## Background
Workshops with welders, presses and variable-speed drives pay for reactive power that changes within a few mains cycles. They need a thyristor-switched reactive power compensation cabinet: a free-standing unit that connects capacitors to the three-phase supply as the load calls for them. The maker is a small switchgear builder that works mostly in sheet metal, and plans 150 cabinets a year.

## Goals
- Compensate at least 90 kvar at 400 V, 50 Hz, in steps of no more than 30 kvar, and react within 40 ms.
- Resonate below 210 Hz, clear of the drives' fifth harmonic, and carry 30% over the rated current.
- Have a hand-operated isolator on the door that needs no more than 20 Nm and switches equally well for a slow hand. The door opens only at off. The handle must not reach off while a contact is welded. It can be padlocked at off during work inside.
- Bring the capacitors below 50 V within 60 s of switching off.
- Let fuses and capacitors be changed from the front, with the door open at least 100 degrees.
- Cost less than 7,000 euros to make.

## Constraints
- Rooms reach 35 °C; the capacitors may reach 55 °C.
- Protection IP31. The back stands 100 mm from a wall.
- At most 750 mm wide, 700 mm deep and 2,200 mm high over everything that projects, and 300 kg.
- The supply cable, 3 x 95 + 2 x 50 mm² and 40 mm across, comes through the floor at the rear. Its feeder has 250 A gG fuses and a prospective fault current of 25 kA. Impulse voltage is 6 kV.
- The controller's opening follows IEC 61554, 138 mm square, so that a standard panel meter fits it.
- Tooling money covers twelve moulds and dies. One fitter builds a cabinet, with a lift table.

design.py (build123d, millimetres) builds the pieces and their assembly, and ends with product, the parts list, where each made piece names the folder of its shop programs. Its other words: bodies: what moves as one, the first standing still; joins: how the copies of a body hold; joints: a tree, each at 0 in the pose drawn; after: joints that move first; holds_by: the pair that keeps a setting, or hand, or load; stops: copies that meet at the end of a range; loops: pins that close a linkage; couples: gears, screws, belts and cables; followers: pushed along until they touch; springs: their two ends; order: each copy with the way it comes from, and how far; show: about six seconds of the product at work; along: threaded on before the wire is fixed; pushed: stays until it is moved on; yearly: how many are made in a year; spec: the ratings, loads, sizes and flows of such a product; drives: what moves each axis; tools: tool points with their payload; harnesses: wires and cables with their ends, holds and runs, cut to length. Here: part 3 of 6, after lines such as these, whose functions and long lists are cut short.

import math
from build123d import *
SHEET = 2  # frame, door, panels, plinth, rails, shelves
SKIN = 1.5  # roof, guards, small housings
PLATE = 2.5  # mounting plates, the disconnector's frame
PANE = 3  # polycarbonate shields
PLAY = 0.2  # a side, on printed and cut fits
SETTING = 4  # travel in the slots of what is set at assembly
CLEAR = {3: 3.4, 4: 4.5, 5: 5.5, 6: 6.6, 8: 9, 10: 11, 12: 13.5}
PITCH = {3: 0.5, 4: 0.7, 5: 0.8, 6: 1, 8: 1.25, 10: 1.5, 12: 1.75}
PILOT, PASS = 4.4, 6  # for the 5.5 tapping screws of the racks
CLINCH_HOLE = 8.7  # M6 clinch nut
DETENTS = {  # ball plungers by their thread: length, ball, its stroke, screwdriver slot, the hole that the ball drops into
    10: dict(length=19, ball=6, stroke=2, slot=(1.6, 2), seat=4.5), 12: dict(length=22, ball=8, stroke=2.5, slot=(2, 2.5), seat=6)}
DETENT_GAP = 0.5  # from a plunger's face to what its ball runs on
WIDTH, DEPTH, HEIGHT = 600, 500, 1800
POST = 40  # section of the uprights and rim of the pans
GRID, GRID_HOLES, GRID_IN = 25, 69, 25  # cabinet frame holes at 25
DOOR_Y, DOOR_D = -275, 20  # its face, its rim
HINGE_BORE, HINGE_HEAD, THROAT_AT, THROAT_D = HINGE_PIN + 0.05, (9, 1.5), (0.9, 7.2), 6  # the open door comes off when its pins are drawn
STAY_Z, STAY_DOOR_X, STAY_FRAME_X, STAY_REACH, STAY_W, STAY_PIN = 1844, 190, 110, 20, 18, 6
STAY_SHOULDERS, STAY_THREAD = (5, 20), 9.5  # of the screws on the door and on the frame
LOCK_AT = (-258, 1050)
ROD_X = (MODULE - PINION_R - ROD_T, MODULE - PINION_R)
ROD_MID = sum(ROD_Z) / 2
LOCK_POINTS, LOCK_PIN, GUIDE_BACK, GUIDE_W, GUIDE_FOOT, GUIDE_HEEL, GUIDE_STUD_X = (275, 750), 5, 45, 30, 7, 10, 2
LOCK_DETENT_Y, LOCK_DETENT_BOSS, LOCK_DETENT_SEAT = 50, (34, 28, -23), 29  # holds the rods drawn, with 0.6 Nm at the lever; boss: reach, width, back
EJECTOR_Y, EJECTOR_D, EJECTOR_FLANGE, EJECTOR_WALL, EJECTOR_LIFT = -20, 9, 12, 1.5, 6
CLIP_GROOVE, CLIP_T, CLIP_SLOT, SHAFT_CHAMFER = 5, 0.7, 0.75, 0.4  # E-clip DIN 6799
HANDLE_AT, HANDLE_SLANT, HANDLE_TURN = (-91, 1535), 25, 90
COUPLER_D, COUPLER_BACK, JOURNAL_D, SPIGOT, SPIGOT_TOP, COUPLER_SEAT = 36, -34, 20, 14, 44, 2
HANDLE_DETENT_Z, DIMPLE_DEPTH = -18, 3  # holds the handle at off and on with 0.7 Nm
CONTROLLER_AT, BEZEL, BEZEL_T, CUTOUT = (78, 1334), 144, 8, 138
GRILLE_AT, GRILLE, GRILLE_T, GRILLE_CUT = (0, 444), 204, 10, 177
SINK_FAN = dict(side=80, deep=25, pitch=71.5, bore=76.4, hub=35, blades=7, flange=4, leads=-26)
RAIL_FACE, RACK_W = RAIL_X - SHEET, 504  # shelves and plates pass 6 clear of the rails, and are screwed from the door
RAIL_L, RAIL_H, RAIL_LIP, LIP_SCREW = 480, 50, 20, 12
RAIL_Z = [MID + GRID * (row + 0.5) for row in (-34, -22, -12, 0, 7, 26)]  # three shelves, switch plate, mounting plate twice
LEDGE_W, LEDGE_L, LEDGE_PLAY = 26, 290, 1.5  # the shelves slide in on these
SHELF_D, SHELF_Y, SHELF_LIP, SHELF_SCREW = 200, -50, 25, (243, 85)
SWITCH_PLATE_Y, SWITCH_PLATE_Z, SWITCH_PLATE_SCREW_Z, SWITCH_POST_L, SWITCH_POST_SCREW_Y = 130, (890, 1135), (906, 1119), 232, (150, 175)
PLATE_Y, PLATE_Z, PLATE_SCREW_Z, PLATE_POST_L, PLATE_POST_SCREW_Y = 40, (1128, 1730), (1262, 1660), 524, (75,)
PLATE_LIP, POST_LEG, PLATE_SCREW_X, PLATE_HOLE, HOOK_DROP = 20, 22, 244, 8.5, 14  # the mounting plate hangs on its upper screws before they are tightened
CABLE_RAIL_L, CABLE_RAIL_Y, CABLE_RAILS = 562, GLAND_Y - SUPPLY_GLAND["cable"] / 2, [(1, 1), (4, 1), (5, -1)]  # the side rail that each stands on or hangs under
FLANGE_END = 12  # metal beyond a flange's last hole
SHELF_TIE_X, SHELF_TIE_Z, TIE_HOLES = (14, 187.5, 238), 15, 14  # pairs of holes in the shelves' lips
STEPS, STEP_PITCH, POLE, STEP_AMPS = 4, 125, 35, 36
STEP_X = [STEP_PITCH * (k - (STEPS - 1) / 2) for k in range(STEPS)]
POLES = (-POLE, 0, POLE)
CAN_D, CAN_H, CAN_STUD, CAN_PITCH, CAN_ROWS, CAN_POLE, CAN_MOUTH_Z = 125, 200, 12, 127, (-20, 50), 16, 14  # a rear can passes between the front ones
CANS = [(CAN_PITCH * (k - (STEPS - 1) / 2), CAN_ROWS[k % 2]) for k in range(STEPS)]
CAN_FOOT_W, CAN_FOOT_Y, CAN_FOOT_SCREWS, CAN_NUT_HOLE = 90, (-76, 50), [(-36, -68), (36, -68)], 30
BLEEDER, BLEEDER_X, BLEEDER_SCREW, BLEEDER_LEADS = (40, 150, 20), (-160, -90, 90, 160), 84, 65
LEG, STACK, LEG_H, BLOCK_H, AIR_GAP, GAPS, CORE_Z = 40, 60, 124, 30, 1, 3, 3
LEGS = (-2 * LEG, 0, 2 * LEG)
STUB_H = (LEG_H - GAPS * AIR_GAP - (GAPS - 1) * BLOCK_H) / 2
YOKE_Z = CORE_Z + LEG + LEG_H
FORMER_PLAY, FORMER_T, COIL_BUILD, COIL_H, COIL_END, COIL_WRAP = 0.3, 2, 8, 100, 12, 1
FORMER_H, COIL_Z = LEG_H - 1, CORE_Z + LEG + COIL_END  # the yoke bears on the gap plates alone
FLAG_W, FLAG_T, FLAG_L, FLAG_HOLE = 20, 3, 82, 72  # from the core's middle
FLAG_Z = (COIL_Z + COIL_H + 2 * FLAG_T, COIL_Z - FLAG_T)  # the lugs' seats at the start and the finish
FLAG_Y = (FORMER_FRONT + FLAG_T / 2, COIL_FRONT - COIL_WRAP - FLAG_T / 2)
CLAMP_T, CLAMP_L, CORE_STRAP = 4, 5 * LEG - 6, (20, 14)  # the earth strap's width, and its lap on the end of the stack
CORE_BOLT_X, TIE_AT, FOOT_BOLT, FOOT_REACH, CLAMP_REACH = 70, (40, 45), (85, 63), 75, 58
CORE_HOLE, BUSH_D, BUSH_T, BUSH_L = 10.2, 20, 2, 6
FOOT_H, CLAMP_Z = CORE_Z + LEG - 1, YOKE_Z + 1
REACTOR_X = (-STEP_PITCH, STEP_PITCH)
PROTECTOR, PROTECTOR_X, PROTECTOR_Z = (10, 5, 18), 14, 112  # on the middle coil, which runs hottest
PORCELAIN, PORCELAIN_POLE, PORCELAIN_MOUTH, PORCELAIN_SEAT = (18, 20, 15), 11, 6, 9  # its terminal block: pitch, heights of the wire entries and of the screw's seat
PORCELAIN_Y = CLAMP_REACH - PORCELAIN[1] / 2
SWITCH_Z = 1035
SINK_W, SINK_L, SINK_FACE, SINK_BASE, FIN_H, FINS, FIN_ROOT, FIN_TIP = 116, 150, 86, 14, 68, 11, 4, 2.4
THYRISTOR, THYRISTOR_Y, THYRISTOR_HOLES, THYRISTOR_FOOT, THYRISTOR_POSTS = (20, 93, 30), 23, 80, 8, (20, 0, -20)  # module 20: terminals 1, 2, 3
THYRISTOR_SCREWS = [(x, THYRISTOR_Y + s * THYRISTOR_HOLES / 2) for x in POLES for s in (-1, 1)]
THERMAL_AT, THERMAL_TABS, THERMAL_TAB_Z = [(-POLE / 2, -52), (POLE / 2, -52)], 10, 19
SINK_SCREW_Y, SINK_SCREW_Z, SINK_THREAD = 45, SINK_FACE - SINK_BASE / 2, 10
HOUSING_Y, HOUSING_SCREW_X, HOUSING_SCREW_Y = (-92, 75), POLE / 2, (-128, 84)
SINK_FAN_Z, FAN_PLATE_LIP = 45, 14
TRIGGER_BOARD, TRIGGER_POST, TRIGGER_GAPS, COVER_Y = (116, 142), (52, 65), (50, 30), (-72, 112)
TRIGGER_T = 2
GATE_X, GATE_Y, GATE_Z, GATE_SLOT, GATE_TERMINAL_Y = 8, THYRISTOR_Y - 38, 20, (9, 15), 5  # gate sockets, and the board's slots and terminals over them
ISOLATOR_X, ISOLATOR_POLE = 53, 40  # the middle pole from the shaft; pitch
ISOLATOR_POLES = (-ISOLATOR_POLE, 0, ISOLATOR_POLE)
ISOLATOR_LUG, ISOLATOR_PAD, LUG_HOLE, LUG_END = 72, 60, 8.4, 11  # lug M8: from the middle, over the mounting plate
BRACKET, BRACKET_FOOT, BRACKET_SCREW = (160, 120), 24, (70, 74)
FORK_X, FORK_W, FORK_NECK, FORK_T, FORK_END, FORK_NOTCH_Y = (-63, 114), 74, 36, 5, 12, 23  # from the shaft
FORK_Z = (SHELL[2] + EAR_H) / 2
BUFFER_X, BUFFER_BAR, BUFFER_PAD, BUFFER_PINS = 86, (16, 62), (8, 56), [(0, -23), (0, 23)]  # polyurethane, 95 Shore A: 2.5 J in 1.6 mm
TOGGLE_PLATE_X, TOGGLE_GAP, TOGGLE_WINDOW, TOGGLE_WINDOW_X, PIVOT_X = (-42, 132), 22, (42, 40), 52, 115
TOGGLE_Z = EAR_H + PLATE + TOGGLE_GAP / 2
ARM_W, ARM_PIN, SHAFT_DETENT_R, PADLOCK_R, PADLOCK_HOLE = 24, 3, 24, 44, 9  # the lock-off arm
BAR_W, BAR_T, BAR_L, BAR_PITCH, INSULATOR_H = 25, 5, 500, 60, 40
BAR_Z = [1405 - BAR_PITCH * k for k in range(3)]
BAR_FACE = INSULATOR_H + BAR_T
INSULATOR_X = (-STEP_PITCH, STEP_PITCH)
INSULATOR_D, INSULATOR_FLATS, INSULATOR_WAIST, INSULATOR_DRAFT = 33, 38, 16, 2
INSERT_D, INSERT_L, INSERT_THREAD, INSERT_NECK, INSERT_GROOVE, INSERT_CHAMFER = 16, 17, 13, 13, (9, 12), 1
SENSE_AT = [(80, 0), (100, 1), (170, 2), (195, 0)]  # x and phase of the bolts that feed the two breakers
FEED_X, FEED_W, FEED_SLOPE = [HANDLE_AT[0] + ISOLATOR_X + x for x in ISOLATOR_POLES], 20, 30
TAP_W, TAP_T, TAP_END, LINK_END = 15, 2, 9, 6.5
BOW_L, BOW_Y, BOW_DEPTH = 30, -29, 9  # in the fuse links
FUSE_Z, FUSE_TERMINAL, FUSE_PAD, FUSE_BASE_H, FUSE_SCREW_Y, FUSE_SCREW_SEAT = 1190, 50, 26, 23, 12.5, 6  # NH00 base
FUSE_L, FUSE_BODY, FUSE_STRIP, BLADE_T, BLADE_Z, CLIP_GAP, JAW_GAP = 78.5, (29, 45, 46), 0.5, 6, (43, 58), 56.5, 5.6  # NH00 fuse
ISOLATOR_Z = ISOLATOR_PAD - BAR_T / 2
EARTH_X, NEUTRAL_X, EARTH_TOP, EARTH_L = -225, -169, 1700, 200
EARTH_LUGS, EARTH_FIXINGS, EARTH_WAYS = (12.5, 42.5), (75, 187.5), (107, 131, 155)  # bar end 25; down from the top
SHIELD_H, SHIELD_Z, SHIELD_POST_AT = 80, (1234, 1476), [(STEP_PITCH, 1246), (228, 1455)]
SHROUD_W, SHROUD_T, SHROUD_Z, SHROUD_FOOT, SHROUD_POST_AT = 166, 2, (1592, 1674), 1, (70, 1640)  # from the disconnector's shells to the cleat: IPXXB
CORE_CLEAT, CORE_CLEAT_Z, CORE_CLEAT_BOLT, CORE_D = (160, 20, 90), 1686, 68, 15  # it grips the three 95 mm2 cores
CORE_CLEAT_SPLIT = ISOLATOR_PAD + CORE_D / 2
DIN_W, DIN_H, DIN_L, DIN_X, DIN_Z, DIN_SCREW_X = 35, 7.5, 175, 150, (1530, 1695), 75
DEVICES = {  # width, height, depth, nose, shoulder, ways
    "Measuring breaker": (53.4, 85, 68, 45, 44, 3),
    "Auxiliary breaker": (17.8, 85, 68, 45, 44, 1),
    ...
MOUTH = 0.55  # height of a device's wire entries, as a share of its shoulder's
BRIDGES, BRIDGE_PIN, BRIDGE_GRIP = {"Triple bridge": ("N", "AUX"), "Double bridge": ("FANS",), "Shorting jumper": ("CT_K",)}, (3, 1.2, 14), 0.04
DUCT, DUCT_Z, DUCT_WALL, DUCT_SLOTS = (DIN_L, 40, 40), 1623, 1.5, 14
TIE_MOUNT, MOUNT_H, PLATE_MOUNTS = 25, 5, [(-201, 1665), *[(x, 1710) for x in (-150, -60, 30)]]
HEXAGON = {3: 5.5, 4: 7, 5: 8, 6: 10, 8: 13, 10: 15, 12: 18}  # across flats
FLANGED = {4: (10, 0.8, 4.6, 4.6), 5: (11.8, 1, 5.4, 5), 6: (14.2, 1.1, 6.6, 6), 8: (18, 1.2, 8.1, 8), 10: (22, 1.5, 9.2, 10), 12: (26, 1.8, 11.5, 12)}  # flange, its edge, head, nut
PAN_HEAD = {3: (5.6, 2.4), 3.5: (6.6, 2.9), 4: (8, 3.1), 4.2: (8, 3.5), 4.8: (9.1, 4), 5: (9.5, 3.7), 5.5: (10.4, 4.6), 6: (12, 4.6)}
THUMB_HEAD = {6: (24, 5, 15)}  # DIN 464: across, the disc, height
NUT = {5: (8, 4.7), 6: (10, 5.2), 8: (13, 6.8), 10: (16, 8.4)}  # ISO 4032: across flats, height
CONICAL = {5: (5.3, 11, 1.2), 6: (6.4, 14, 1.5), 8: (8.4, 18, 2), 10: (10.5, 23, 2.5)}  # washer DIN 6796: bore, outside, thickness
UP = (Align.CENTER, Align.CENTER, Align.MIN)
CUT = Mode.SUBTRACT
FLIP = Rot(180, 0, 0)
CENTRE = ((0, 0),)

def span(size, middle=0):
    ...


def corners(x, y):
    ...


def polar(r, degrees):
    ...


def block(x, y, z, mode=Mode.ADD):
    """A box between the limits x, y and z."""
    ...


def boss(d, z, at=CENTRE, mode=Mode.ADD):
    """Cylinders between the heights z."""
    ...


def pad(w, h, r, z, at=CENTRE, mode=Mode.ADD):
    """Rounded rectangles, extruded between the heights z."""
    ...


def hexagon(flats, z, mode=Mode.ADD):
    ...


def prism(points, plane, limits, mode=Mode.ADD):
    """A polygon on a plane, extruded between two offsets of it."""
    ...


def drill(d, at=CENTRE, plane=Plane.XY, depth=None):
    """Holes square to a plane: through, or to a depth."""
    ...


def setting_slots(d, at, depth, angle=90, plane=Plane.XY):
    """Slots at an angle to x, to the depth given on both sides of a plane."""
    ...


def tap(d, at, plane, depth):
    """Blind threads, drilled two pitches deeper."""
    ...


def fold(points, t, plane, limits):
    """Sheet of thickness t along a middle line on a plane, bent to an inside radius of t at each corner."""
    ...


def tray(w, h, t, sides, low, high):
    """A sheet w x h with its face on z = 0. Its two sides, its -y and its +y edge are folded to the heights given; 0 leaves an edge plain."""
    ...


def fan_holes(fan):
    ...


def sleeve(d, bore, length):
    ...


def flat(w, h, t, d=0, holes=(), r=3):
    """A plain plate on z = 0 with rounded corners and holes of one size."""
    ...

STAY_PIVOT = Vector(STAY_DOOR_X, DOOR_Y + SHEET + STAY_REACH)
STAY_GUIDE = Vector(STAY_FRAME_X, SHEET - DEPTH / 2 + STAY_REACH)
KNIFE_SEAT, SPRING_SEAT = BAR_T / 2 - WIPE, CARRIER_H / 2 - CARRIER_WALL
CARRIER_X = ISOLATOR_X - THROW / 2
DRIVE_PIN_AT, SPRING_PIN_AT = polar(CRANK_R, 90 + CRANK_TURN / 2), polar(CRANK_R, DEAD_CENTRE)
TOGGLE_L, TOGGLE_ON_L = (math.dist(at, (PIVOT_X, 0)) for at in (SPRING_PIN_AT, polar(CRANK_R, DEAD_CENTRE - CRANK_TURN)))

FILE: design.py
def make_fan_frame(fan):
    """Its outlet, with the motor's struts, lies on z = 0; the air flows toward -z."""
    side, deep, flange = fan["side"], fan["deep"], fan["flange"]
    with BuildPart() as part:
        for z in (0, deep - flange):
            pad(side, side, 4, (z, z + flange))
        boss(side - 0.4, (0, deep))
        boss(8, (0, deep), fan_holes(fan))
        block(span(side / 10, fan["leads"]), (side / 3, side / 2), (0, deep / 2))  # for its leads or terminals
        Hole(fan["bore"] / 2)
        boss(fan["hub"], (0, flange - 1))
        for w, h in ((side - 1, 4), (4, side - 1)):
            block(span(w), span(h), (0, flange - 1))
        drill(4.5, fan_holes(fan))
        boss(fan["hub"] / 2, (0, deep / 2))  # stator
    return part.part


def make_fan_rotor(fan):
    low, high, tip = fan["flange"] - 0.9, fan["deep"] - 2, fan["bore"] / 2 - 1.5
    with BuildPart() as blade:
        for r, lean in ((fan["hub"] / 2 - 4, 58), (tip, 42)):
            half = 0.42 * (high - low) / math.sin(math.radians(lean))
            with BuildSketch(Plane((r, 0, (low + high) / 2), (0, *polar(1, lean)), (1, 0, 0))):
                Rectangle(2 * half, 1.5)
        loft()
        boss(2 * tip, (low, high), mode=Mode.INTERSECT)
    with BuildPart() as part:
        boss(fan["hub"], (low, high))
        with PolarLocations(0, fan["blades"]):
            add(blade.part)
        boss(fan["hub"] / 2 + 0.1, (low, fan["deep"] / 2), mode=CUT)
    return part.part


# ---------------------------------------------------------------- Racks
def side_rail(lower_lip):
    """Its face looks into the cabinet, and its +y edge is the lower one."""
    with BuildPart() as part:
        tray(DEPTH - 2 * POST - 10, RAIL_H, SHEET, 0, -RAIL_LIP, lower_lip)
        pad(RAIL_L, RAIL_H - 4 * SHEET, 3, (-SHEET, 0))
        with GridLocations(GRID, GRID, (DEPTH - 2 * GRID_IN) // GRID + 1, 2):
            Hole(PASS / 2)
        drill(PILOT, [(s * (CABLE_RAIL_Y - LIP_SCREW), -LIP_SCREW) for s in (-1, 1)], Plane.XZ)
    return part.part


def make_side_rail():
    return side_rail(-RAIL_LIP)


def make_shelf_rail():
    """Its lower lip is turned inward as a ledge, whose end stops the shelf's front lip."""
    rail = side_rail(LEDGE_W)
    with BuildPart() as part:
        add(rail)
        for s in (-1, 1):
            block((s * LEDGE_L / 2, s * RAIL_L / 2), (RAIL_H / 2 - 2 * SHEET, RAIL_H / 2), (-SHEET, LEDGE_W), CUT)
            drill(PILOT, [(s * y, RAIL_FACE - SHELF_SCREW[0]) for y in span(2 * SHELF_SCREW[1], SHELF_Y)], Plane.XZ)
    return part.part


def shelf(screws, notch, d, holes, pilots, vents):
    """The ledges pass through notches of this depth in the rear lip."""
    with BuildPart() as part:
        tray(RACK_W, SHELF_D, SHEET, 0, -SHELF_LIP, -SHELF_LIP)
        drill(PASS, [(x, -SHELF_TIE_Z) for at in SHELF_TIE_X for s in (-1, 1) for x in span(TIE_HOLES, s * at)], Plane.XZ.offset(SHELF_D / 2), SHEET)  # for cable ties
        for s in (-1, 1):
            block((s * (RAIL_FACE - LEDGE_W - SETTING), s * RACK_W / 2), (SHELF_D / 2 - 2 * SHEET, SHELF_D / 2), (-notch, 0), CUT)
        setting_slots(PASS, screws, SHEET, 0)
        drill(d, holes)
        drill(PILOT, pilots)
        pad(12, 36, 5, (-SHEET, 0), vents, CUT)
    return part.part


SHELF_SCREWS = [corners(*SHELF_SCREW)[:3], *[corners(*SHELF_SCREW)[::2]] * 2]  # a can stands over the lowest shelf's fourth corner


def make_capacitor_shelf():
    return shelf(SHELF_SCREWS[0], SHELF_LIP, CAN_NUT_HOLE, CANS, [(x + dx, y + dy) for x, y in CANS for dx, dy in CAN_FOOT_SCREWS],
                 [(x + GRID * k, -math.copysign(62, y)) for x, y in CANS for k in (-1, 0, 1)])


def make_capacitor_foot():
    """The can is bolted to it on the bench; two screws in front of the can free both."""
    with BuildPart() as part:
        pad(CAN_FOOT_W, CAN_FOOT_Y[1] - CAN_FOOT_Y[0], 5, (0, SHEET), [(0, sum(CAN_FOOT_Y) / 2)])
        drill(CAN_STUD + 1)
        drill(PASS, CAN_FOOT_SCREWS)
    return part.part


def make_reactor_shelf():
    """The ends of its rear lip hook under the ledges, so that it needs screws only in front."""
    return shelf(SHELF_SCREWS[1], 2 * SHEET + LEDGE_PLAY, CLEAR[8], [(at + x, y) for at in REACTOR_X for x, y in corners(*FOOT_BOLT)],
                 [(x, y) for x in BLEEDER_X for y in span(2 * BLEEDER_SCREW)], [(x, y) for x in (-12, 12) for y in (-50, 0, 50)])


def rail_rows(*rails):
    return [z + s * GRID / 2 for z in rails for s in (-1, 1)]


def plate_post(length, rails, plate_y, screw_y, screw_z):
    """An angle on the side rails, about its outer corner. Turned end for end, it serves the other side."""
    t, middle = PLATE, sum(rails) / len(rails)
    depths = [plate_y + t - y for y in screw_y]
    with BuildPart() as part:
        fold([(-POST_LEG, -t / 2), (-t / 2, -t / 2), (-t / 2, depths[-1] - FLANGE_END)], t, Plane.XZ, span(length))
        drill(5, [(z - middle, depth) for z in rail_rows(*rails) for depth in depths], Plane.YZ)  # M5
        drill(6, sorted({(PLATE_SCREW_X - RAIL_FACE, s * (z - middle)) for z in screw_z for s in (-1, 1)}))  # M6
    return part.part


def make_switch_plate_post():
    return plate_post(SWITCH_POST_L, RAIL_Z[3:4], SWITCH_PLATE_Y, SWITCH_POST_SCREW_Y, SWITCH_PLATE_SCREW_Z)


def make_mounting_plate_post():
    return plate_post(PLATE_POST_L, RAIL_Z[4:], PLATE_Y, PLATE_POST_SCREW_Y, PLATE_SCREW_Z)


def make_switch_plate():
    middle = sum(SWITCH_PLATE_Z) / 2
    with BuildPart() as part:
        tray(RACK_W, SWITCH_PLATE_Z[1] - SWITCH_PLATE_Z[0], PLATE, 0, -PLATE_LIP, -PLATE_LIP)
        drill(PLATE_HOLE, [(s * PLATE_SCREW_X, z - middle) for s in (-1, 1) for z in SWITCH_PLATE_SCREW_Z])
        drill(5, [(x + s * HOUSING_SCREW_X, SWITCH_Z + y - middle) for x in STEP_X for s in (-1, 1) for y in HOUSING_SCREW_Y])  # M5
    return part.part


INSERTS = [Pos(0, 0, 0), Pos(0, 0, INSULATOR_H) * Rot(180, 0, 0)]
BAR_POSTS = [(x, z) for z in BAR_Z for x in INSULATOR_X] + [(NEUTRAL_X, EARTH_TOP - d) for d in EARTH_FIXINGS]
EARTH_POSTS = [(EARTH_X, EARTH_TOP - d) for d in EARTH_FIXINGS]
FUSE_SCREWS = [(at + x, FUSE_Z + y) for at in STEP_X for x, y in corners(POLE, FUSE_SCREW_Y)]
SHIELD_POSTS = [(s * x, z) for s in (-1, 1) for x, z in SHIELD_POST_AT]
SHROUD_POSTS = [(FEED_X[1] + s * SHROUD_POST_AT[0], SHROUD_POST_AT[1]) for s in (-1, 1)]
CORE_CLEAT_BOLTS = [(FEED_X[1] + s * CORE_CLEAT_BOLT, CORE_CLEAT_Z) for s in (-1, 1)]
DIN_SCREWS = [(DIN_X + s * DIN_SCREW_X, z) for z in (*DIN_Z, DUCT_Z) for s in (-1, 1)]
BRACKET_SCREWS = [(FEED_X[1] + x, HANDLE_AT[1] + y) for x, y in corners(*BRACKET_SCREW)]


def make_mounting_plate():
    middle = sum(PLATE_Z) / 2
    on_face = lambda points: [(x, z - middle) for x, z in points]
    with BuildPart() as part:
        tray(RACK_W, PLATE_Z[1] - PLATE_Z[0], PLATE, 0, 0, -PLATE_LIP)  # open below: the sinks blow up behind it
        for s in (-1, 1):
            (x, low), (_, high) = on_face((s * PLATE_SCREW_X, z) for z in PLATE_SCREW_Z)
            drill(PLATE_HOLE, [(x, low)])
            block(span(PLATE_HOLE, x), (high - HOOK_DROP, high + 3), (-PLATE, 0), CUT)  # a hook, and under it a notch for the screw's head
            block(span(RACK_W - 2 * PLATE_SCREW_X, x), span(HOOK_DROP, high - HOOK_DROP), (-PLATE, 0), CUT)
        drill(CLINCH_HOLE, on_face(CORE_CLEAT_BOLTS))
        drill(CLEAR[8], on_face(BAR_POSTS + EARTH_POSTS))
        drill(5, on_face(FUSE_SCREWS + BRACKET_SCREWS + SHIELD_POSTS + SHROUD_POSTS + DIN_SCREWS))  # M5
    return part.part


def make_cable_rail():
    """One lip is screwed to the side rails' lips; the other ends short of the screwdriver."""
    with BuildPart() as part:
        tray(CABLE_RAIL_L, RAIL_H, SHEET, 0, -RAIL_LIP, -RAIL_LIP)
        for s in (-1, 1):
            block((s * RACK_W / 2, s * CABLE_RAIL_L / 2), (RAIL_H / 2 - 2 * SHEET, RAIL_H / 2), (-RAIL_LIP, 0), CUT)
        setting_slots(PASS, [(s * (RAIL_FACE + LIP_SCREW), -LIP_SCREW) for s in (-1, 1)], RAIL_H, 0, Plane.XZ)
        with BuildSketch():  # for the cables' ties
            with GridLocations(GRID, 0, 17, 1):
                SlotOverall(18, 7, rotation=90)
        extrude(amount=-SHEET, mode=CUT)
    return part.part


# ---------------------------------------------------------------- Reactor: about the middle of its foot
def make_reactor_core():
    """The lower half, and turned over, the yoke."""
    with BuildPart() as part:
        with BuildSketch(Plane.XZ):
            Rectangle(5 * LEG, LEG, align=(Align.CENTER, Align.MIN))
            with Locations(*[(x, LEG) for x in LEGS]):
                Rectangle(LEG, STUB_H, align=(Align.CENTER, Align.MIN))
        extrude(amount=STACK / 2, both=True)
        drill(CORE_HOLE, [(s * CORE_BOLT_X, LEG / 2) for s in (-1, 1)], Plane.XZ)
    return part.part


def make_leg_block():
    with BuildPart() as part:
        Box(LEG, STACK, BLOCK_H, align=UP)
    return part.part


def make_gap_plate():
    return flat(LEG, STACK, AIR_GAP, r=1)


def round_leg(inner, outer, height, bulge=0):
    """A ring round a core leg, between two distances from the former's bore, and thicker in front by the bulge."""
    with BuildPart() as part:
        for off, more, mode in ((outer, bulge, Mode.ADD), (inner, 0, CUT)):
            pad(LEG + 2 * (FORMER_PLAY + off), STACK + 2 * (FORMER_PLAY + off) + more, 1 + off, (0, height), [(0, -more / 2)], mode)
    return part.part


def make_coil_former():
    return round_leg(0, FORMER_T, FORMER_H)


def make_reactor_coil():
    """Its two flags are wound in over the whole height: the start on the former, the finish under the banding."""
    ring = round_leg(FORMER_T, FORMER_T + COIL_BUILD, COIL_H, 2 * FLAG_T)
    with BuildPart() as part:
        add(ring)
        for y in FLAG_Y:
            block(span(FLAG_W), span(FLAG_T, -y), (0, COIL_H), CUT)
    return part.part


def coil_flag(y, tail, seat):
    """A bar that is cold welded across the end of the foil, and bent forward outside the coil."""
    with BuildPart() as part:
        fold([(-y, tail), (-y, seat - FLAG_T / 2), (-FLAG_L, seat - FLAG_T / 2)], FLAG_T, Plane.YZ, span(FLAG_W))
        drill(CLEAR[6], [(0, -FLAG_HOLE)], Plane.XY.offset(seat))
    return part.part


def make_coil_flag():
    return coil_flag(FLAG_Y[0], COIL_Z, FLAG_Z[0])


def make_finish_flag():
    return coil_flag(FLAG_Y[1], COIL_Z + COIL_H, FLAG_Z[1])


def make_reactor_foot():
    t, web = CLAMP_T, (STACK + CLAMP_T) / 2
    with BuildPart() as part:
        fold([(FOOT_REACH, t / 2), (web, t / 2), (web, FOOT_H - t / 2), (CLAMP_REACH, FOOT_H - t / 2)], t, Plane.YZ, span(CLAMP_L))
        drill(CORE_HOLE, [(s * CORE_BOLT_X, CORE_Z + LEG / 2) for s in (-1, 1)], Plane.XZ)
        drill(CLEAR[8], corners(*FOOT_BOLT)[1::2])
        drill(CLEAR[6], corners(*TIE_AT)[1::2], Plane.XY.offset(FOOT_H), t)
    return part.part


def make_reactor_clamp():
    t, web = CLAMP_T, (STACK + CLAMP_T) / 2
    with BuildPart() as part:
        fold([(CLAMP_REACH, t / 2), (web, t / 2), (web, YOKE_Z + LEG - CLAMP_Z)], t, Plane.YZ, span(CLAMP_L))
        drill(CORE_HOLE, [(s * CORE_BOLT_X, YOKE_Z + LEG / 2 - CLAMP_Z) for s in (-1, 1)], Plane.XZ)
        drill(CLEAR[6], corners(*TIE_AT)[1::2])
        drill(3, [(0, PORCELAIN_Y)])  # M3
    return part.part


def make_core_bush():
    """Insulates a core bolt, which with its neighbour and the frames would make a shorted turn."""
    with BuildPart() as part:
        boss(BUSH_D, (0, BUSH_T))
        boss(CORE_HOLE - PLAY, (-BUSH_L, 0))
        drill(8 + PLAY)
    return part.part


def make_core_earth_strap():
    """About a core bolt, whose head holds it on the frame. Its end is welded across the laminations, and earths the stack once."""
    t, (w, lap), end = SHEET, CORE_STRAP, 2.5 * LEG - CORE_BOLT_X + SHEET / 2
    with BuildPart() as part:
        fold([(-w / 2, t / 2), (end, t / 2), (end, -CLAMP_T - lap)], t, Plane.XZ, span(w))
        drill(LUG_HOLE)
    return part.part


# ---------------------------------------------------------------- Thyristor switch: about the sink's middle, on the switch plate
def make_heat_sink():
    root = SINK_FACE - SINK_BASE
    with BuildPart() as part:
        with BuildSketch(Plane.XZ) as section:
            with Locations((0, root)):
                Rectangle(SINK_W, SINK_BASE, align=(Align.CENTER, Align.MIN))
                with GridLocations((SINK_W - FIN_ROOT) / (FINS - 1), 0, FINS, 1):
                    Polygon((-FIN_ROOT / 2, 0), (-FIN_TIP / 2, -FIN_H), (FIN_TIP / 2, -FIN_H), (FIN_ROOT / 2, 0), align=None)
            fillet(section.vertices().group_by(Axis.Y)[1].sort_by(Axis.X)[1:-1], FIN_ROOT / 2)
            fillet(section.vertices().group_by(Axis.Y)[0], 1)
        extrude(amount=SINK_L / 2, both=True)
        tap(5, THYRISTOR_SCREWS, Plane.XY.offset(SINK_FACE), SINK_THREAD)  # sink 20: M5 at 80
        tap(4, corners(*TRIGGER_POST) + THERMAL_AT, Plane.XY.offset(SINK_FACE), SINK_THREAD)
        for x in span(SINK_W):
            tap(4, [(s * SINK_SCREW_Y, SINK_SCREW_Z) for s in (-1, 1)], Plane.YZ.offset(x), SINK_THREAD)
    return part.part


def make_switch_housing():
    t, cheek = SKIN, (SINK_W + SKIN) / 2
    low, high = HOUSING_SCREW_Y
    with BuildPart() as part:
        fold([(-cheek, SINK_FACE), (-cheek, t / 2), (cheek, t / 2), (cheek, SINK_FACE)], t, Plane.XZ, (-HOUSING_Y[1], -HOUSING_Y[0]))
        pad(2 * POLE, high - low + 16, 4, (0, t), [(0, (low + high) / 2)])
        drill(CLEAR[5], [(s * HOUSING_SCREW_X, y) for s in (-1, 1) for y in HOUSING_SCREW_Y])
        drill(CLEAR[4], [(s * SINK_SCREW_Y, SINK_SCREW_Z) for s in (-1, 1)], Plane.YZ)
    return part.part


def make_fan_plate():
    with BuildPart() as part:
        tray(SINK_W, 2 * (SINK_FACE - SINK_FAN_Z), SKIN, -FAN_PLATE_LIP, 0, 0)
        Hole(SINK_FAN["bore"] / 2 - 1.2)
        drill(3.3, fan_holes(SINK_FAN))
    return part.part


def make_trigger_board():
    with BuildPart() as part:
        add(flat(*TRIGGER_BOARD, TRIGGER_T, 4.3, corners(*TRIGGER_POST)))
        pad(*GATE_SLOT, 3, (0, TRIGGER_T), [(x + s * GATE_X, GATE_Y + 1) for x in POLES for s in (-1, 1)], CUT)
    return part.part


def make_switch_cover():
    with BuildPart() as part:
        pad(STEP_PITCH - 4, COVER_Y[1] - COVER_Y[0], 4, (0, PANE), [(0, sum(COVER_Y) / 2)])
        drill(CLEAR[4], corners(*TRIGGER_POST))
    return part.part


def make_thyristor_base():
    return flat(*THYRISTOR[:2], 3, 6.3, [(0, y) for y in span(THYRISTOR_HOLES)], 1)


def make_thyristor_case():
    w, l, h = THYRISTOR
    with BuildPart() as part:
        pad(w, l, 1, (3, THYRISTOR_FOOT))
        pad(w, THYRISTOR_HOLES - 14, 1, (3, h - 1))
        drill(6.3, [(0, y) for y in span(THYRISTOR_HOLES)])
        drill(5, [(0, y) for y in THYRISTOR_POSTS], Plane.XY.offset(h), 11)  # M5
        for x in (-GATE_X, GATE_X):  # gate and cathode sockets
            block(span(4, x), (-l / 2 + 4, 0), (THYRISTOR_FOOT, GATE_Z))
    return part.part


def make_thyristor_terminals():
    with BuildPart() as part:
        pad(13, 13, 1, (THYRISTOR[2] - 1, THYRISTOR[2]), [(0, y) for y in THYRISTOR_POSTS])
        drill(CLEAR[5], [(0, y) for y in THYRISTOR_POSTS])
    return part.part


def make_thermal_switch():
    with BuildPart() as part:
        boss(4, (-6, 0))  # M4 stud
        hexagon(16, (0, 4))
        boss(15.5, (4, 13))
        for x in span(THERMAL_TABS):
            block(span(0.8, x), span(6.3), (13, THERMAL_TAB_Z + 3))  # tab 6.3
    return part.part


# ---------------------------------------------------------------- Copper
def busbar(phase):
    with BuildPart() as part:
        Box(BAR_L, BAR_W, BAR_T, align=UP)
        drill(CLEAR[8], [(x, 0) for x in (*INSULATOR_X, FEED_X[phase])])
        drill(CLEAR[6], [(x + POLES[phase], 0) for x in STEP_X])
        drill(CLEAR[5], [(x, 0) for x, own in SENSE_AT if own == phase])
    return part.part


def make_busbar_l1():
    return busbar(0)


def make_busbar_l2():
    return busbar(1)


def make_busbar_l3():
    return busbar(2)


def feed_link(phase):
    """From the disconnector's lower terminal, over the bars above its own, onto that bar's face."""
    drop, step, t = HANDLE_AT[1] - ISOLATOR_LUG - BAR_Z[phase], ISOLATOR_PAD - BAR_FACE, BAR_T
    knee = 17 - drop
    with BuildPart() as part:
        fold([(FEED_W / 2, t / 2), (knee + step / math.tan(math.radians(FEED_SLOPE)), t / 2), (knee, t / 2 - step), (-drop - BAR_W / 2, t / 2 - step)], t, Plane.YZ, span(FEED_W))
        drill(CLEAR[8], [(0, 0), (0, -drop)])
    return part.part


def make_feed_link_l1():
    return feed_link(0)


def make_feed_link_l2():
    return feed_link(1)


def make_feed_link_l3():
    return feed_link(2)


def fuse_tap(phase):
    """From a fuse's upper terminal, behind the bars below its own, onto that bar's back."""
    rise, step, t = BAR_Z[phase] - FUSE_Z - FUSE_TERMINAL, INSULATOR_H - FUSE_PAD - TAP_T, TAP_T
    knee = rise - 16
    with BuildPart() as part:
        fold([(-TAP_END, t / 2), (knee - step, t / 2), (knee, step + t / 2), (rise + TAP_END, step + t / 2)], t, Plane.YZ, span(TAP_W))
        Hole(LUG_HOLE / 2)
        drill(CLEAR[6], [(0, rise)])
    return part.part

def make_fuse_tap_l1():
    return fuse_tap(0)


def make_fuse_tap_l2():
    return fuse_tap(1)


def make_fuse_tap_l3():
    return fuse_tap(2)


def make_fuse_link():
    """From a fuse's lower terminal to terminal 1 of a module, which its two thyristors share. Its slot and its bow take up the offset between the two plates."""
    post, t = SWITCH_Z + THYRISTOR_Y + THYRISTOR_POSTS[0] - FUSE_Z + FUSE_TERMINAL, TAP_T
    low, high = span(BOW_L, BOW_Y)
    with BuildPart() as part:
        fold([(post - LINK_END, t / 2), (low, t / 2), (BOW_Y, t / 2 - BOW_DEPTH), (high, t / 2), (TAP_END + SETTING / 2, t / 2)], t, Plane.YZ, span(TAP_W))
        setting_slots(LUG_HOLE, CENTRE, t)
        drill(CLEAR[5], [(0, post)])
    return part.part


def make_module_link():
    """Joins terminals 2 and 3, which sets the thyristors back to back."""
    with BuildPart() as part:
        block(span(TAP_W), (THYRISTOR_POSTS[2] - LINK_END, THYRISTOR_POSTS[1] + LINK_END), (0, TAP_T))
        drill(CLEAR[5], [(0, y) for y in THYRISTOR_POSTS[1:]])
    return part.part


def make_earth_bar():
    with BuildPart() as part:
        block(span(BAR_W), (-EARTH_L, 0), (0, BAR_T))
        for d, places in ((10, EARTH_LUGS), (8, EARTH_FIXINGS), (6, EARTH_WAYS)):
            drill(CLEAR[d], [(0, -y) for y in places])
    return part.part


def make_earth_post():
    return sleeve(18, 10, INSULATOR_H)


def make_busbar_shield():
    return flat(BAR_L + 10, SHIELD_Z[1] - SHIELD_Z[0], PANE, CLEAR[5], [(x, z - sum(SHIELD_Z) / 2) for x, z in SHIELD_POSTS], 5)


def make_terminal_shield():
    """Closes the front and both sides of the incoming terminals, which stay live when the disconnector is off."""
    wall, face, (post, z) = (SHROUD_W - SHROUD_T) / 2, SHIELD_H + SHROUD_T / 2, SHROUD_POST_AT
    with BuildPart() as part:
        fold([(-wall, SHROUD_FOOT), (-wall, face), (wall, face), (wall, SHROUD_FOOT)], SHROUD_T, Plane.XZ, [z - edge for edge in SHROUD_Z])
        drill(CLEAR[5], [(-post, 0), (post, 0)])
    return part.part


def core_cleat(heights):
    """One half of the cleat that braces the supply cores and closes the shield's top."""
    with BuildPart() as part:
        block(*map(span, CORE_CLEAT[:2]), heights)
        drill(CORE_D, [(x, CORE_CLEAT_SPLIT) for x in ISOLATOR_POLES], Plane.XZ)
        drill(CLEAR[6], [(s * CORE_CLEAT_BOLT, 0) for s in (-1, 1)])
    return part.part


def make_cable_cleat():
    return core_cleat((0, CORE_CLEAT_SPLIT))


def make_cable_cleat_cap():
    return core_cleat((CORE_CLEAT_SPLIT, CORE_CLEAT[2]))


# ---------------------------------------------------------------- Bought gear
def insert_blank():
    """Knurled against turning, and grooved against pulling out."""
    with BuildPart() as blank:
        boss(INSERT_D, (0, INSERT_L))
        chamfer(blank.edges().group_by(Axis.Z)[-1], INSERT_CHAMFER)
        boss(INSERT_D, INSERT_GROOVE, mode=CUT)
        boss(INSERT_NECK, INSERT_GROOVE)
    return blank.part


def make_insulator_insert():
    blank = insert_blank()
    with BuildPart() as part:
        add(blank)
        tap(8, CENTRE, Plane.XY, INSERT_THREAD)  # M8
    return part.part


def make_insulator():
    """Moulded over two inserts, with 6 of solid insulation between them."""
    blank, parting = insert_blank(), Plane.XY.offset(INSULATOR_H / 2)
    with BuildPart() as part:
        with BuildSketch(parting):
            Circle(INSULATOR_D / 2)
        extrude(amount=INSULATOR_H / 2, taper=INSULATOR_DRAFT)
        with BuildSketch(parting):
            RegularPolygon(INSULATOR_FLATS / 2, 8, major_radius=False, rotation=22.5)
        extrude(amount=INSULATOR_WAIST / 2, taper=INSULATOR_DRAFT)
        fillet(part.edges().filter_by(GeomType.CIRCLE), 1.5)
        mirror(about=parting)
        with Locations(*INSERTS):
            add(blank, mode=CUT)
    return part.part


def make_fuse_base():
    holes = [(x, s * FUSE_SCREW_Y) for x in POLES for s in (-1, 1)]
    with BuildPart() as part:
        pad(3 * POLE + 2, 2 * FUSE_TERMINAL + 20, 1, (0, FUSE_BASE_H))
        for k in range(4):  # phase barriers
            block(span(2, POLE * (k - 1.5)), span(2 * FUSE_TERMINAL + 16), (FUSE_BASE_H, 72))
        for x in POLES:  # ribs that keep terminals and clips from turning
            for y in span(CLIP_GAP - 2):
                block(span(20, x), span(2, y), (FUSE_BASE_H, FUSE_PAD + 1))
        drill(CLEAR[5], holes)
        boss(12, (FUSE_SCREW_SEAT, FUSE_BASE_H), holes, CUT)
        boss(14, (10, FUSE_BASE_H), [(x, s * FUSE_TERMINAL) for x in POLES for s in (-1, 1)], CUT)
    return part.part


def make_fuse_terminal():
    with BuildPart() as part:
        block(span(20), (CLIP_GAP / 2, FUSE_TERMINAL + 10), (FUSE_BASE_H, FUSE_PAD))
        boss(13, (FUSE_PAD - 9, FUSE_BASE_H), [(0, FUSE_TERMINAL)])
        drill(8, [(0, FUSE_TERMINAL)], Plane.XY.offset(FUSE_PAD))  # M8
    return part.part


def make_fuse_clip():
    t, top = 0.8, BLADE_Z[1]
    inner = [(5, FUSE_PAD + t), (5, top - 19), (JAW_GAP / 2, top - 14), (JAW_GAP / 2, top - 2), (3.5, top)]  # pressing on the blade
    jaw = inner + [(x + t, z) for x, z in inner[:0:-1]] + [(5 + t, FUSE_PAD)]
    with BuildPart() as part:
        prism(jaw + [(-x, z) for x, z in jaw[::-1]], Plane.XZ, (-CLIP_GAP / 2 - 11.5, -CLIP_GAP / 2))
    return part.part


def make_fuse_body():
    with BuildPart() as part:
        block(span(FUSE_BODY[0]), span(FUSE_BODY[1]), span(FUSE_BODY[2], BLADE_Z[0] + 10))
        fillet(part.edges().filter_by(Axis.Y), 3)
        block(span(FUSE_STRIP), span(FUSE_BODY[1]), BLADE_Z, CUT)
    return part.part


def make_fuse_element():
    lug = BLADE_Z[0] + 35
    with BuildPart() as part:
        block(span(FUSE_STRIP), span(FUSE_BODY[1]), BLADE_Z)
        for s in (-1, 1):
            end = (s * FUSE_BODY[1] / 2, s * (FUSE_BODY[1] / 2 + 2))
            block(span(FUSE_BODY[0] - 2), end, span(FUSE_BODY[2] - 4, BLADE_Z[0] + 10))
            block(span(BLADE_T), (end[0], s * FUSE_L / 2), BLADE_Z)
            block(span(6), end, (BLADE_Z[1], lug))
            block(span(12), end, (lug, lug + 10))  # grip lug
    return part.part


def make_capacitor_can():
    with BuildPart() as part:
        Cylinder(CAN_D / 2, CAN_H, align=UP)
        fillet(part.edges().filter_by(GeomType.CIRCLE), 3)
        with Locations((0, 0, CAN_H - 18)):
            Torus(CAN_D / 2, 2.5, mode=CUT)  # unfolds under pressure and tears the links
        boss(CAN_STUD, (-16, 0))  # stud M12
    return part.part


def make_capacitor_terminal():
    with BuildPart() as part:
        pad(54, 40, 3, (0, 32))
        for k in (-1, 0, 1):
            for s in (-1, 1):
                block(span(9, k * CAN_POLE), (20 * s, 8 * s), span(10, CAN_MOUTH_Z), CUT)
                boss(8, (27, 32), [(k * CAN_POLE, 10 * s)], CUT)
    return part.part


def make_discharge_resistor():
    with BuildPart() as part:
        pad(48, 12, 2, (32, 50))
    return part.part


def make_bleeder():
    w, l, h = BLEEDER
    with BuildPart() as part:
        prism([(-w / 2, 0), (w / 2, 0), (w / 2 - 4, h), (4 - w / 2, h)], Plane.XZ, span(l))
        for x in (-12, -8, 8, 12):
            block(span(2, x), span(l), (h - 2, h), CUT)
        pad(w - 8, 2 * BLEEDER_SCREW + 14, 3, (0, SHEET))
        drill(PASS, [(0, y) for y in span(2 * BLEEDER_SCREW)])
    return part.part


def make_thermal_protector():
    return flat(*PROTECTOR, r=2)


def make_protector_terminal():
    l, w, h = PORCELAIN
    with BuildPart() as part:
        pad(l, w, 2, (0, h))
        drill(CLEAR[3])
        boss(6, (PORCELAIN_SEAT, h), mode=CUT)
        boss(4.5, (h - 3, h), corners(l / 4, PORCELAIN_POLE / 2), CUT)
        for x in span(l):
            drill(3.5, [(y, PORCELAIN_MOUTH) for y in span(PORCELAIN_POLE)], Plane.YZ.offset(x), 5)
    return part.part


def make_din_rail():
    half = [(12.5, 1), (12.5, DIN_H), (DIN_W / 2, DIN_H), (DIN_W / 2, DIN_H - 1), (13.5, DIN_H - 1), (13.5, 0)]
    with BuildPart() as part:
        prism(half + [(-y, z) for y, z in half[::-1]], Plane.YZ, span(DIN_L))
        with BuildSketch():
            with GridLocations(GRID, 0, DIN_L // GRID, 1):
                SlotOverall(15, 5.3)
        extrude(amount=1, mode=CUT)
    return part.part


def across(w, ways):
    return [w / ways * (k - (ways - 1) / 2) for k in range(ways)]


def make_rail_device(w, h, deep, nose, shoulder, ways, knob=None):
    """The floor of its DIN foot lies on z = 0."""
    with BuildPart() as part:
        block(span(w), span(h), (-5.5, shoulder))
        block(span(w), span(nose), (shoulder, deep))
        block(span(w), span(DIN_W - 3), (-5.5, 0), CUT)
        block(span(w), span(DIN_W + 0.2), (-1.2, 0), CUT)
        for x in across(w, ways):
            mouth = min(8, 0.6 * w / ways)
            for y in span(h):
                block(span(mouth, x), span(12, y), span(8, MOUTH * shoulder), CUT)
            boss(mouth, (shoulder - 3, shoulder), [(x, y) for y in span((h + nose) / 2)], CUT)
        if knob == "toggle":
            block(span(w - 6), (2, 10), (deep, deep + 8))
        if knob == "dial":
            boss(18, (deep, deep + 3))
        if knob == "shaft":
            block(span(BRIDGE_PIN[0]), span(BRIDGE_PIN[1]), (deep - BRIDGE_PIN[2], deep), CUT)
    return part.part


def make_current_bar(name):
    """Joins a terminal's two clamps. A socket on it takes the bridge's pin; an earth terminal's two legs stand on the rail instead."""
    w, h, deep, _, shoulder, _ = DEVICES[name]
    level, pin = MOUTH * shoulder, deep - BRIDGE_PIN[2]
    with BuildPart() as part:
        block(span(w - 2), span(h - 12), span(2, level))
        for y in span(h - 16):
            block(span(w - 2), span(4, y), span(8, level))
        if name == "Earth terminal":
            for y in span(DIN_W - 4):
                block(span(w - 2), span(4, y), (0, level))
        else:
            block(span(w - 2), span(4), (level, pin + 8))
            block(span(BRIDGE_PIN[0]), span(BRIDGE_PIN[1]), (pin, deep), CUT)
    return part.part


def make_terminal_housing(name, knob=None):
    outside, bar = make_rail_device(*DEVICES[name], knob), make_current_bar(name)
    with BuildPart() as part:
        add(outside)
        add(bar, mode=CUT)
    return part.part


def make_bridge(poles):
    """Plugged into the shafts of neighbouring terminals, from the first one onward."""
    w, _, deep = DEVICES["Rail terminal"][:3]
    with BuildPart() as part:
        pad(poles * w - 1, 3.2, 0.8, (deep, deep + 5), [((poles - 1) * w / 2, 0)])
        for k in range(poles):
            block(span(BRIDGE_PIN[0], k * w), span(BRIDGE_PIN[1] + BRIDGE_GRIP), (deep - BRIDGE_PIN[2], deep))
    return part.part


def make_shorting_jumper():
    """Its slider, drawn open, shorts the current transformer before the controller is unplugged."""
    bridge, top = make_bridge(2), DEVICES["Test terminal"][2] + 5
    with BuildPart() as part:
        add(bridge)
        pad(5, 6, 1, (top, top + 4))
    return part.part


def make_tie_mount():
    with BuildPart() as part:
        pad(TIE_MOUNT, TIE_MOUNT, 2, (0, 2))
        pad(10, 10, 1, (2, MOUNT_H))
        for w, h in ((5, TIE_MOUNT), (TIE_MOUNT, 5)):
            block(span(w), span(h), (2, MOUNT_H - 1.2), CUT)
    return part.part


def make_wiring_duct():
    l, w, h = DUCT
    with BuildPart() as part:
        Box(l, w, h, align=UP)
        block(span(l), span(w - 2 * DUCT_WALL), (DUCT_WALL, h), CUT)
        with Locations((0, 0, 10)), GridLocations(GRID / 2, 0, DUCT_SLOTS, 1):
            Box(6, w, h, align=UP, mode=CUT)
        drill(CLEAR[5], [(-DIN_SCREW_X, 0), (DIN_SCREW_X, 0)])
    return part.part


def make_gland(gland):
    with BuildPart() as part:
        boss(0.95 * gland["flats"], (0, gland["high"]))
        fillet(part.edges().group_by(Axis.Z)[-1], gland["flats"] / 7)
        hexagon(gland["flats"], (0, 0.23 * gland["high"]))
        hexagon(gland["flats"], (0.27 * gland["high"], 0.64 * gland["high"]))
        boss(gland["d"], (-gland["thread"], 0))
        Hole(gland["cable"] / 2)
    return part.part


def make_gland_nut(gland):
    with BuildPart() as part:
        hexagon(gland["flats"], (0, gland["nut"]))
        Hole(gland["d"] / 2)
    return part.part


# ---------------------------------------------------------------- Standard parts
def make_pan_screw(d, length):
    """ISO 7045, or a pointed tapping screw where d is no metric size."""
    head, high = PAN_HEAD[d]
    point, tip = (0.1 * d, 0.4 * d) if d in PITCH else (0.8 * d, 0.1 * d)
    with BuildPart() as part:
        with BuildSketch(Plane.XZ) as outline:
            Polygon((0, -length), (tip, -length), (d / 2, point - length), (d / 2, 0), (head / 2, 0), (head / 2, high), (0, high), align=None)
            fillet(outline.vertices().sort_by_distance((head / 2, high))[0], 0.55 * high)
        revolve(axis=Axis.Z)
        for w, h in ((d, 0.2 * d), (0.2 * d, d)):
            block(span(w), span(h), (0.45 * high, high), CUT)
    return part.part


def make_terminal_screw(d, length, plain=make_pan_screw):
    """A screw with a captive conical washer, drawn as tightened."""
    screw, (_, outside, t) = plain(d, length), CONICAL[d]
    with BuildPart() as part:
        boss(outside, (0, t))
        with Locations((0, 0, t)):
            add(screw)
    return part.part


def make_socket_screw(d, length, head=0, high=0, shoulder=None):
    """A cap screw; a shoulder screw, given the shoulder's diameter and length; a set screw without a head."""
    with BuildPart() as part:
        boss(d, (-length, 0))
        if head:
            boss(head, (0, high))
        if shoulder:
            boss(shoulder[0], (-shoulder[1], 0))
        hexagon(0.8 * d if head else d / 2, (high - d / 2, high), CUT)
    return part.part


def make_button_screw(d, length):
    head, high = 1.9 * d, 0.55 * d
    with BuildPart() as part:
        boss(head, (0, high))
        fillet(part.edges().group_by(Axis.Z)[-1], 0.9 * high)
        boss(d, (-length, 0))
        hexagon(0.625 * d, (high - d / 2, high), CUT)
    return part.part


def make_hexagon_bolt(d, length):
    with BuildPart() as part:
        boss(d, (-length, 0))
        hexagon(HEXAGON[d], (0, round(2 * d / 3, 1)))
    return part.part


def flanged_head(d, high):
    flange, edge = FLANGED[d][:2]
    boss(flange, (0, edge))
    hexagon(HEXAGON[d], (0, high))


def make_flange_bolt(d, length):
    with BuildPart() as part:
        boss(d, (-length, 0))
        chamfer(part.edges().group_by(Axis.Z)[0], 0.6 * PITCH[d])
        flanged_head(d, FLANGED[d][2])
    return part.part


def make_flange_nut(d):
    with BuildPart() as part:
        flanged_head(d, FLANGED[d][3])
        Hole(d / 2)
    return part.part


def make_nut(d, sizes=NUT):
    flats, high = sizes[d]
    with BuildPart() as part:
        boss(1.2 * flats, (0, high))
        chamfer(part.edges().filter_by(GeomType.CIRCLE), 0.1 * flats - PLAY / 2)
        hexagon(flats, (0, high), Mode.INTERSECT)
        Hole(d / 2)
    return part.part


def make_terminal_nut(d):
    """Its captive conical washer, drawn as tightened, keeps a copper joint's pressure as the copper warms and settles."""
    nut, (bore, outside, t) = make_nut(d), CONICAL[d]
    with BuildPart() as part:
        boss(outside, (0, t))
        Hole(bore / 2)
        with Locations((0, 0, t)):
            add(nut)
    return part.part


def make_thumb_screw(d, length):
    head, disc, high = THUMB_HEAD[d]
    with BuildPart() as part:
        boss(head, (high - disc, high))
        boss(d, (-length, 0))
        chamfer([edge for edge in part.edges().filter_by(GeomType.CIRCLE) if abs(edge.center().Z) > 1], 0.6 * PITCH[d])
        boss(2 * d, (0, high - disc))
    return part.part


def make_clinch_nut():
    with BuildPart() as part:
        boss(11, (0, 4))
        boss(CLINCH_HOLE, (-0.9, 0))
        Hole(3)
    return part.part


def make_weld_stud(d, length, flange):
    with BuildPart() as part:
        boss(flange, (0, 1))
        boss(d, (0, length))
    return part.part


def make_standoff(d, length):
    with BuildPart() as part:
        hexagon(HEXAGON[d], (0, length))
        boss(d, (-min(2 * d, 8), 0))
        drill(d, plane=Plane.XY.offset(length), depth=2.5 * d)
    return part.part


def make_insert(d, length):
    with BuildPart() as part:
        boss(d + 1, (-length, 0))
        Hole(d / 2)
    return part.part


def make_dowel(d, length):
    with BuildPart() as part:
        Cylinder(d / 2, length, align=UP)
        chamfer(part.edges().filter_by(GeomType.CIRCLE), d / 10)
    return part.part


def make_headed_pin(d, length):
    with BuildPart() as part:
        boss(d, (-length, 0))
        chamfer(part.edges().group_by(Axis.Z)[0], 1)
        boss(HINGE_HEAD[0], (0, HINGE_HEAD[1]))
    return part.part


def make_stay_screw(shoulder):
    return make_socket_screw(5, shoulder + STAY_THREAD, 10, 4.5, (STAY_PIN, shoulder))


def ball_drop(d):
    """How far a plunger's ball sinks into its hole."""
    r = DETENTS[d]["ball"] / 2
    return r - math.sqrt(r ** 2 - (DETENTS[d]["seat"] / 2) ** 2)


def make_detent(d):
    """A ball plunger's sleeve, its nose end on z = 0."""
    length, ball, stroke, (slot, deep), _ = DETENTS[d].values()
    r, lip = ball / 2, 0.06 * ball
    with BuildPart() as part:
        boss(d, (-length, 0))
        chamfer(part.edges().filter_by(GeomType.CIRCLE), 0.08 * d)
        boss(2 * math.sqrt(r ** 2 - (r - stroke - lip) ** 2) + 0.04, (-lip, 0), mode=CUT)  # rolled in, keeps the ball
        boss(ball + PLAY / 2, (-lip - 0.6 * length, -lip), mode=CUT)  # room for the spring
        block(span(d), span(slot), span(2 * deep, -length), CUT)
    return part.part


def make_detent_ball(d):
    r = DETENTS[d]["ball"] / 2
    with BuildPart() as part:
        with Locations((0, 0, DETENTS[d]["stroke"] - r)):
            Sphere(r)
    return part.part


def make_spring_pin(d, length):
    wall, taper = d / 5, {3: 0.6, 4: 0.75, 5: 1}[d]
    with BuildPart() as part:
        boss(d, (-length, 0))
        chamfer(part.edges().filter_by(GeomType.CIRCLE), taper, wall / 2)
        Hole(d / 2 - wall)
        block(span(0.12 * d), (-d, 0), (-length, 0), CUT)
    return part.part


def make_o_ring(bore, cord):
    with BuildPart() as part:
        Torus((bore + cord) / 2, cord / 2)
    return part.part


def make_e_clip():
    with BuildPart() as part:
        add(sleeve(11, CLIP_GROOVE, CLIP_T))
        block((0, 6), span(4.1), (0, CLIP_T), CUT)
    return part.part


# ---------------------------------------------------------------- Places
def front(x, y, z):
    return Location(Plane((x, y, z), (1, 0, 0), (0, -1, 0)))


def rear(x, y, z):
    return Location(Plane((x, y, z), (-1, 0, 0), (0, 1, 0)))


def side(s, x, y, z):
    """Facing outward on the left (s = -1) or right (s = 1), x from the middle."""
    return Location(Plane((s * x, y, z), (0, s, 0), (s, 0, 0)))


def on_door(x, z, out=0):
    return front(x, DOOR_Y - out, z)


def on_plate(x, z, out=0):
    return front(x, PLATE_Y - out, z)


def at_corners(w, z):
    turns = (Rot(0, 0, 0), Rot(0, 180, 0), Rot(180, 0, 0), Rot(0, 0, 180))
    return [Pos(x, y, z) * turn for (y, x), turn in zip(corners(DEPTH / 2, w / 2), turns)]


def each(units, *places):
    """The same places in every unit, unit by unit."""
    return [unit * place for unit in units for place in places]


def spots(points, z=0, turn=Rot(0, 0, 0)):
    return [Pos(x, y, z) * turn for x, y in points]


def plungers(name, d, faces):
    """Sleeves and balls, over the faces that the balls run on."""
    return {name: each(faces, Pos(0, 0, DETENT_GAP) * FLIP), f"{name} ball": each(faces, Pos(0, 0, DETENTS[d]["stroke"] - ball_drop(d)) * FLIP)}


def rail_row(names, x, z):
    """Devices side by side on a DIN rail."""
    widths = [DEVICES[name][0] for name in names]
    return [(name, on_plate(x + sum(widths[:k]) + widths[k] / 2, z, DIN_H)) for k, name in enumerate(names)]


ALONG_X, HALF_TURNS = Rot(0, 90, 0), (Rot(0, 0, 0), Rot(0, 0, 180))
LOCK, HANDLE, METER, FILTER = (on_door(*at) for at in (LOCK_AT, HANDLE_AT, CONTROLLER_AT, GRILLE_AT))
ISOLATOR = on_plate(*HANDLE_AT, ISOLATOR_Z)
SHELLS, CARRIAGE, CRANK = ISOLATOR * Pos(ISOLATOR_X, 0), ISOLATOR * Pos(CARRIER_X, 0), ISOLATOR * Pos(0, 0, TOGGLE_Z)
BREAKS = each([SHELLS * Pos(x, 0) for x in ISOLATOR_POLES], Pos(0, 0), FLIP)
KNIVES = each([CARRIAGE * Pos(x, 0) for x in ISOLATOR_POLES], Pos(0, 0, KNIFE_SEAT), FLIP * Pos(0, 0, KNIFE_SEAT))
PIVOT = CRANK * Pos(PIVOT_X, 0) * Rot(0, 0, -math.degrees(math.asin(SPRING_PIN_AT[1] / TOGGLE_L)))
PLUNGER = PIVOT * Pos(-TOGGLE_L, 0) * ALONG_X
BUFFER = ISOLATOR * Pos(BUFFER_X, 0, FORK_Z - FORK_T / 2)
RODS = each([LOCK], *HALF_TURNS)
EJECTOR = LOCK * Pos(0, EJECTOR_Y)
LOCK_DETENT = LOCK * Pos(-ROD_X[0], -LOCK_DETENT_Y, ROD_MID) * ALONG_X
SWITCH_DETENTS = [HANDLE * Pos(0, COUPLER_D / 2, HANDLE_DETENT_Z) * Rot(-90, 0, 0), CRANK * Pos(0, -SHAFT_DETENT_R, TOGGLE_GAP / 2 + PLATE)]
STAY_PINS = [Pos(p.X, p.Y, STAY_Z) * FLIP for p in (STAY_PIVOT, STAY_GUIDE)]
GUIDES = each(RODS, *[Pos(0, y - GUIDE_BACK) for y in LOCK_POINTS])
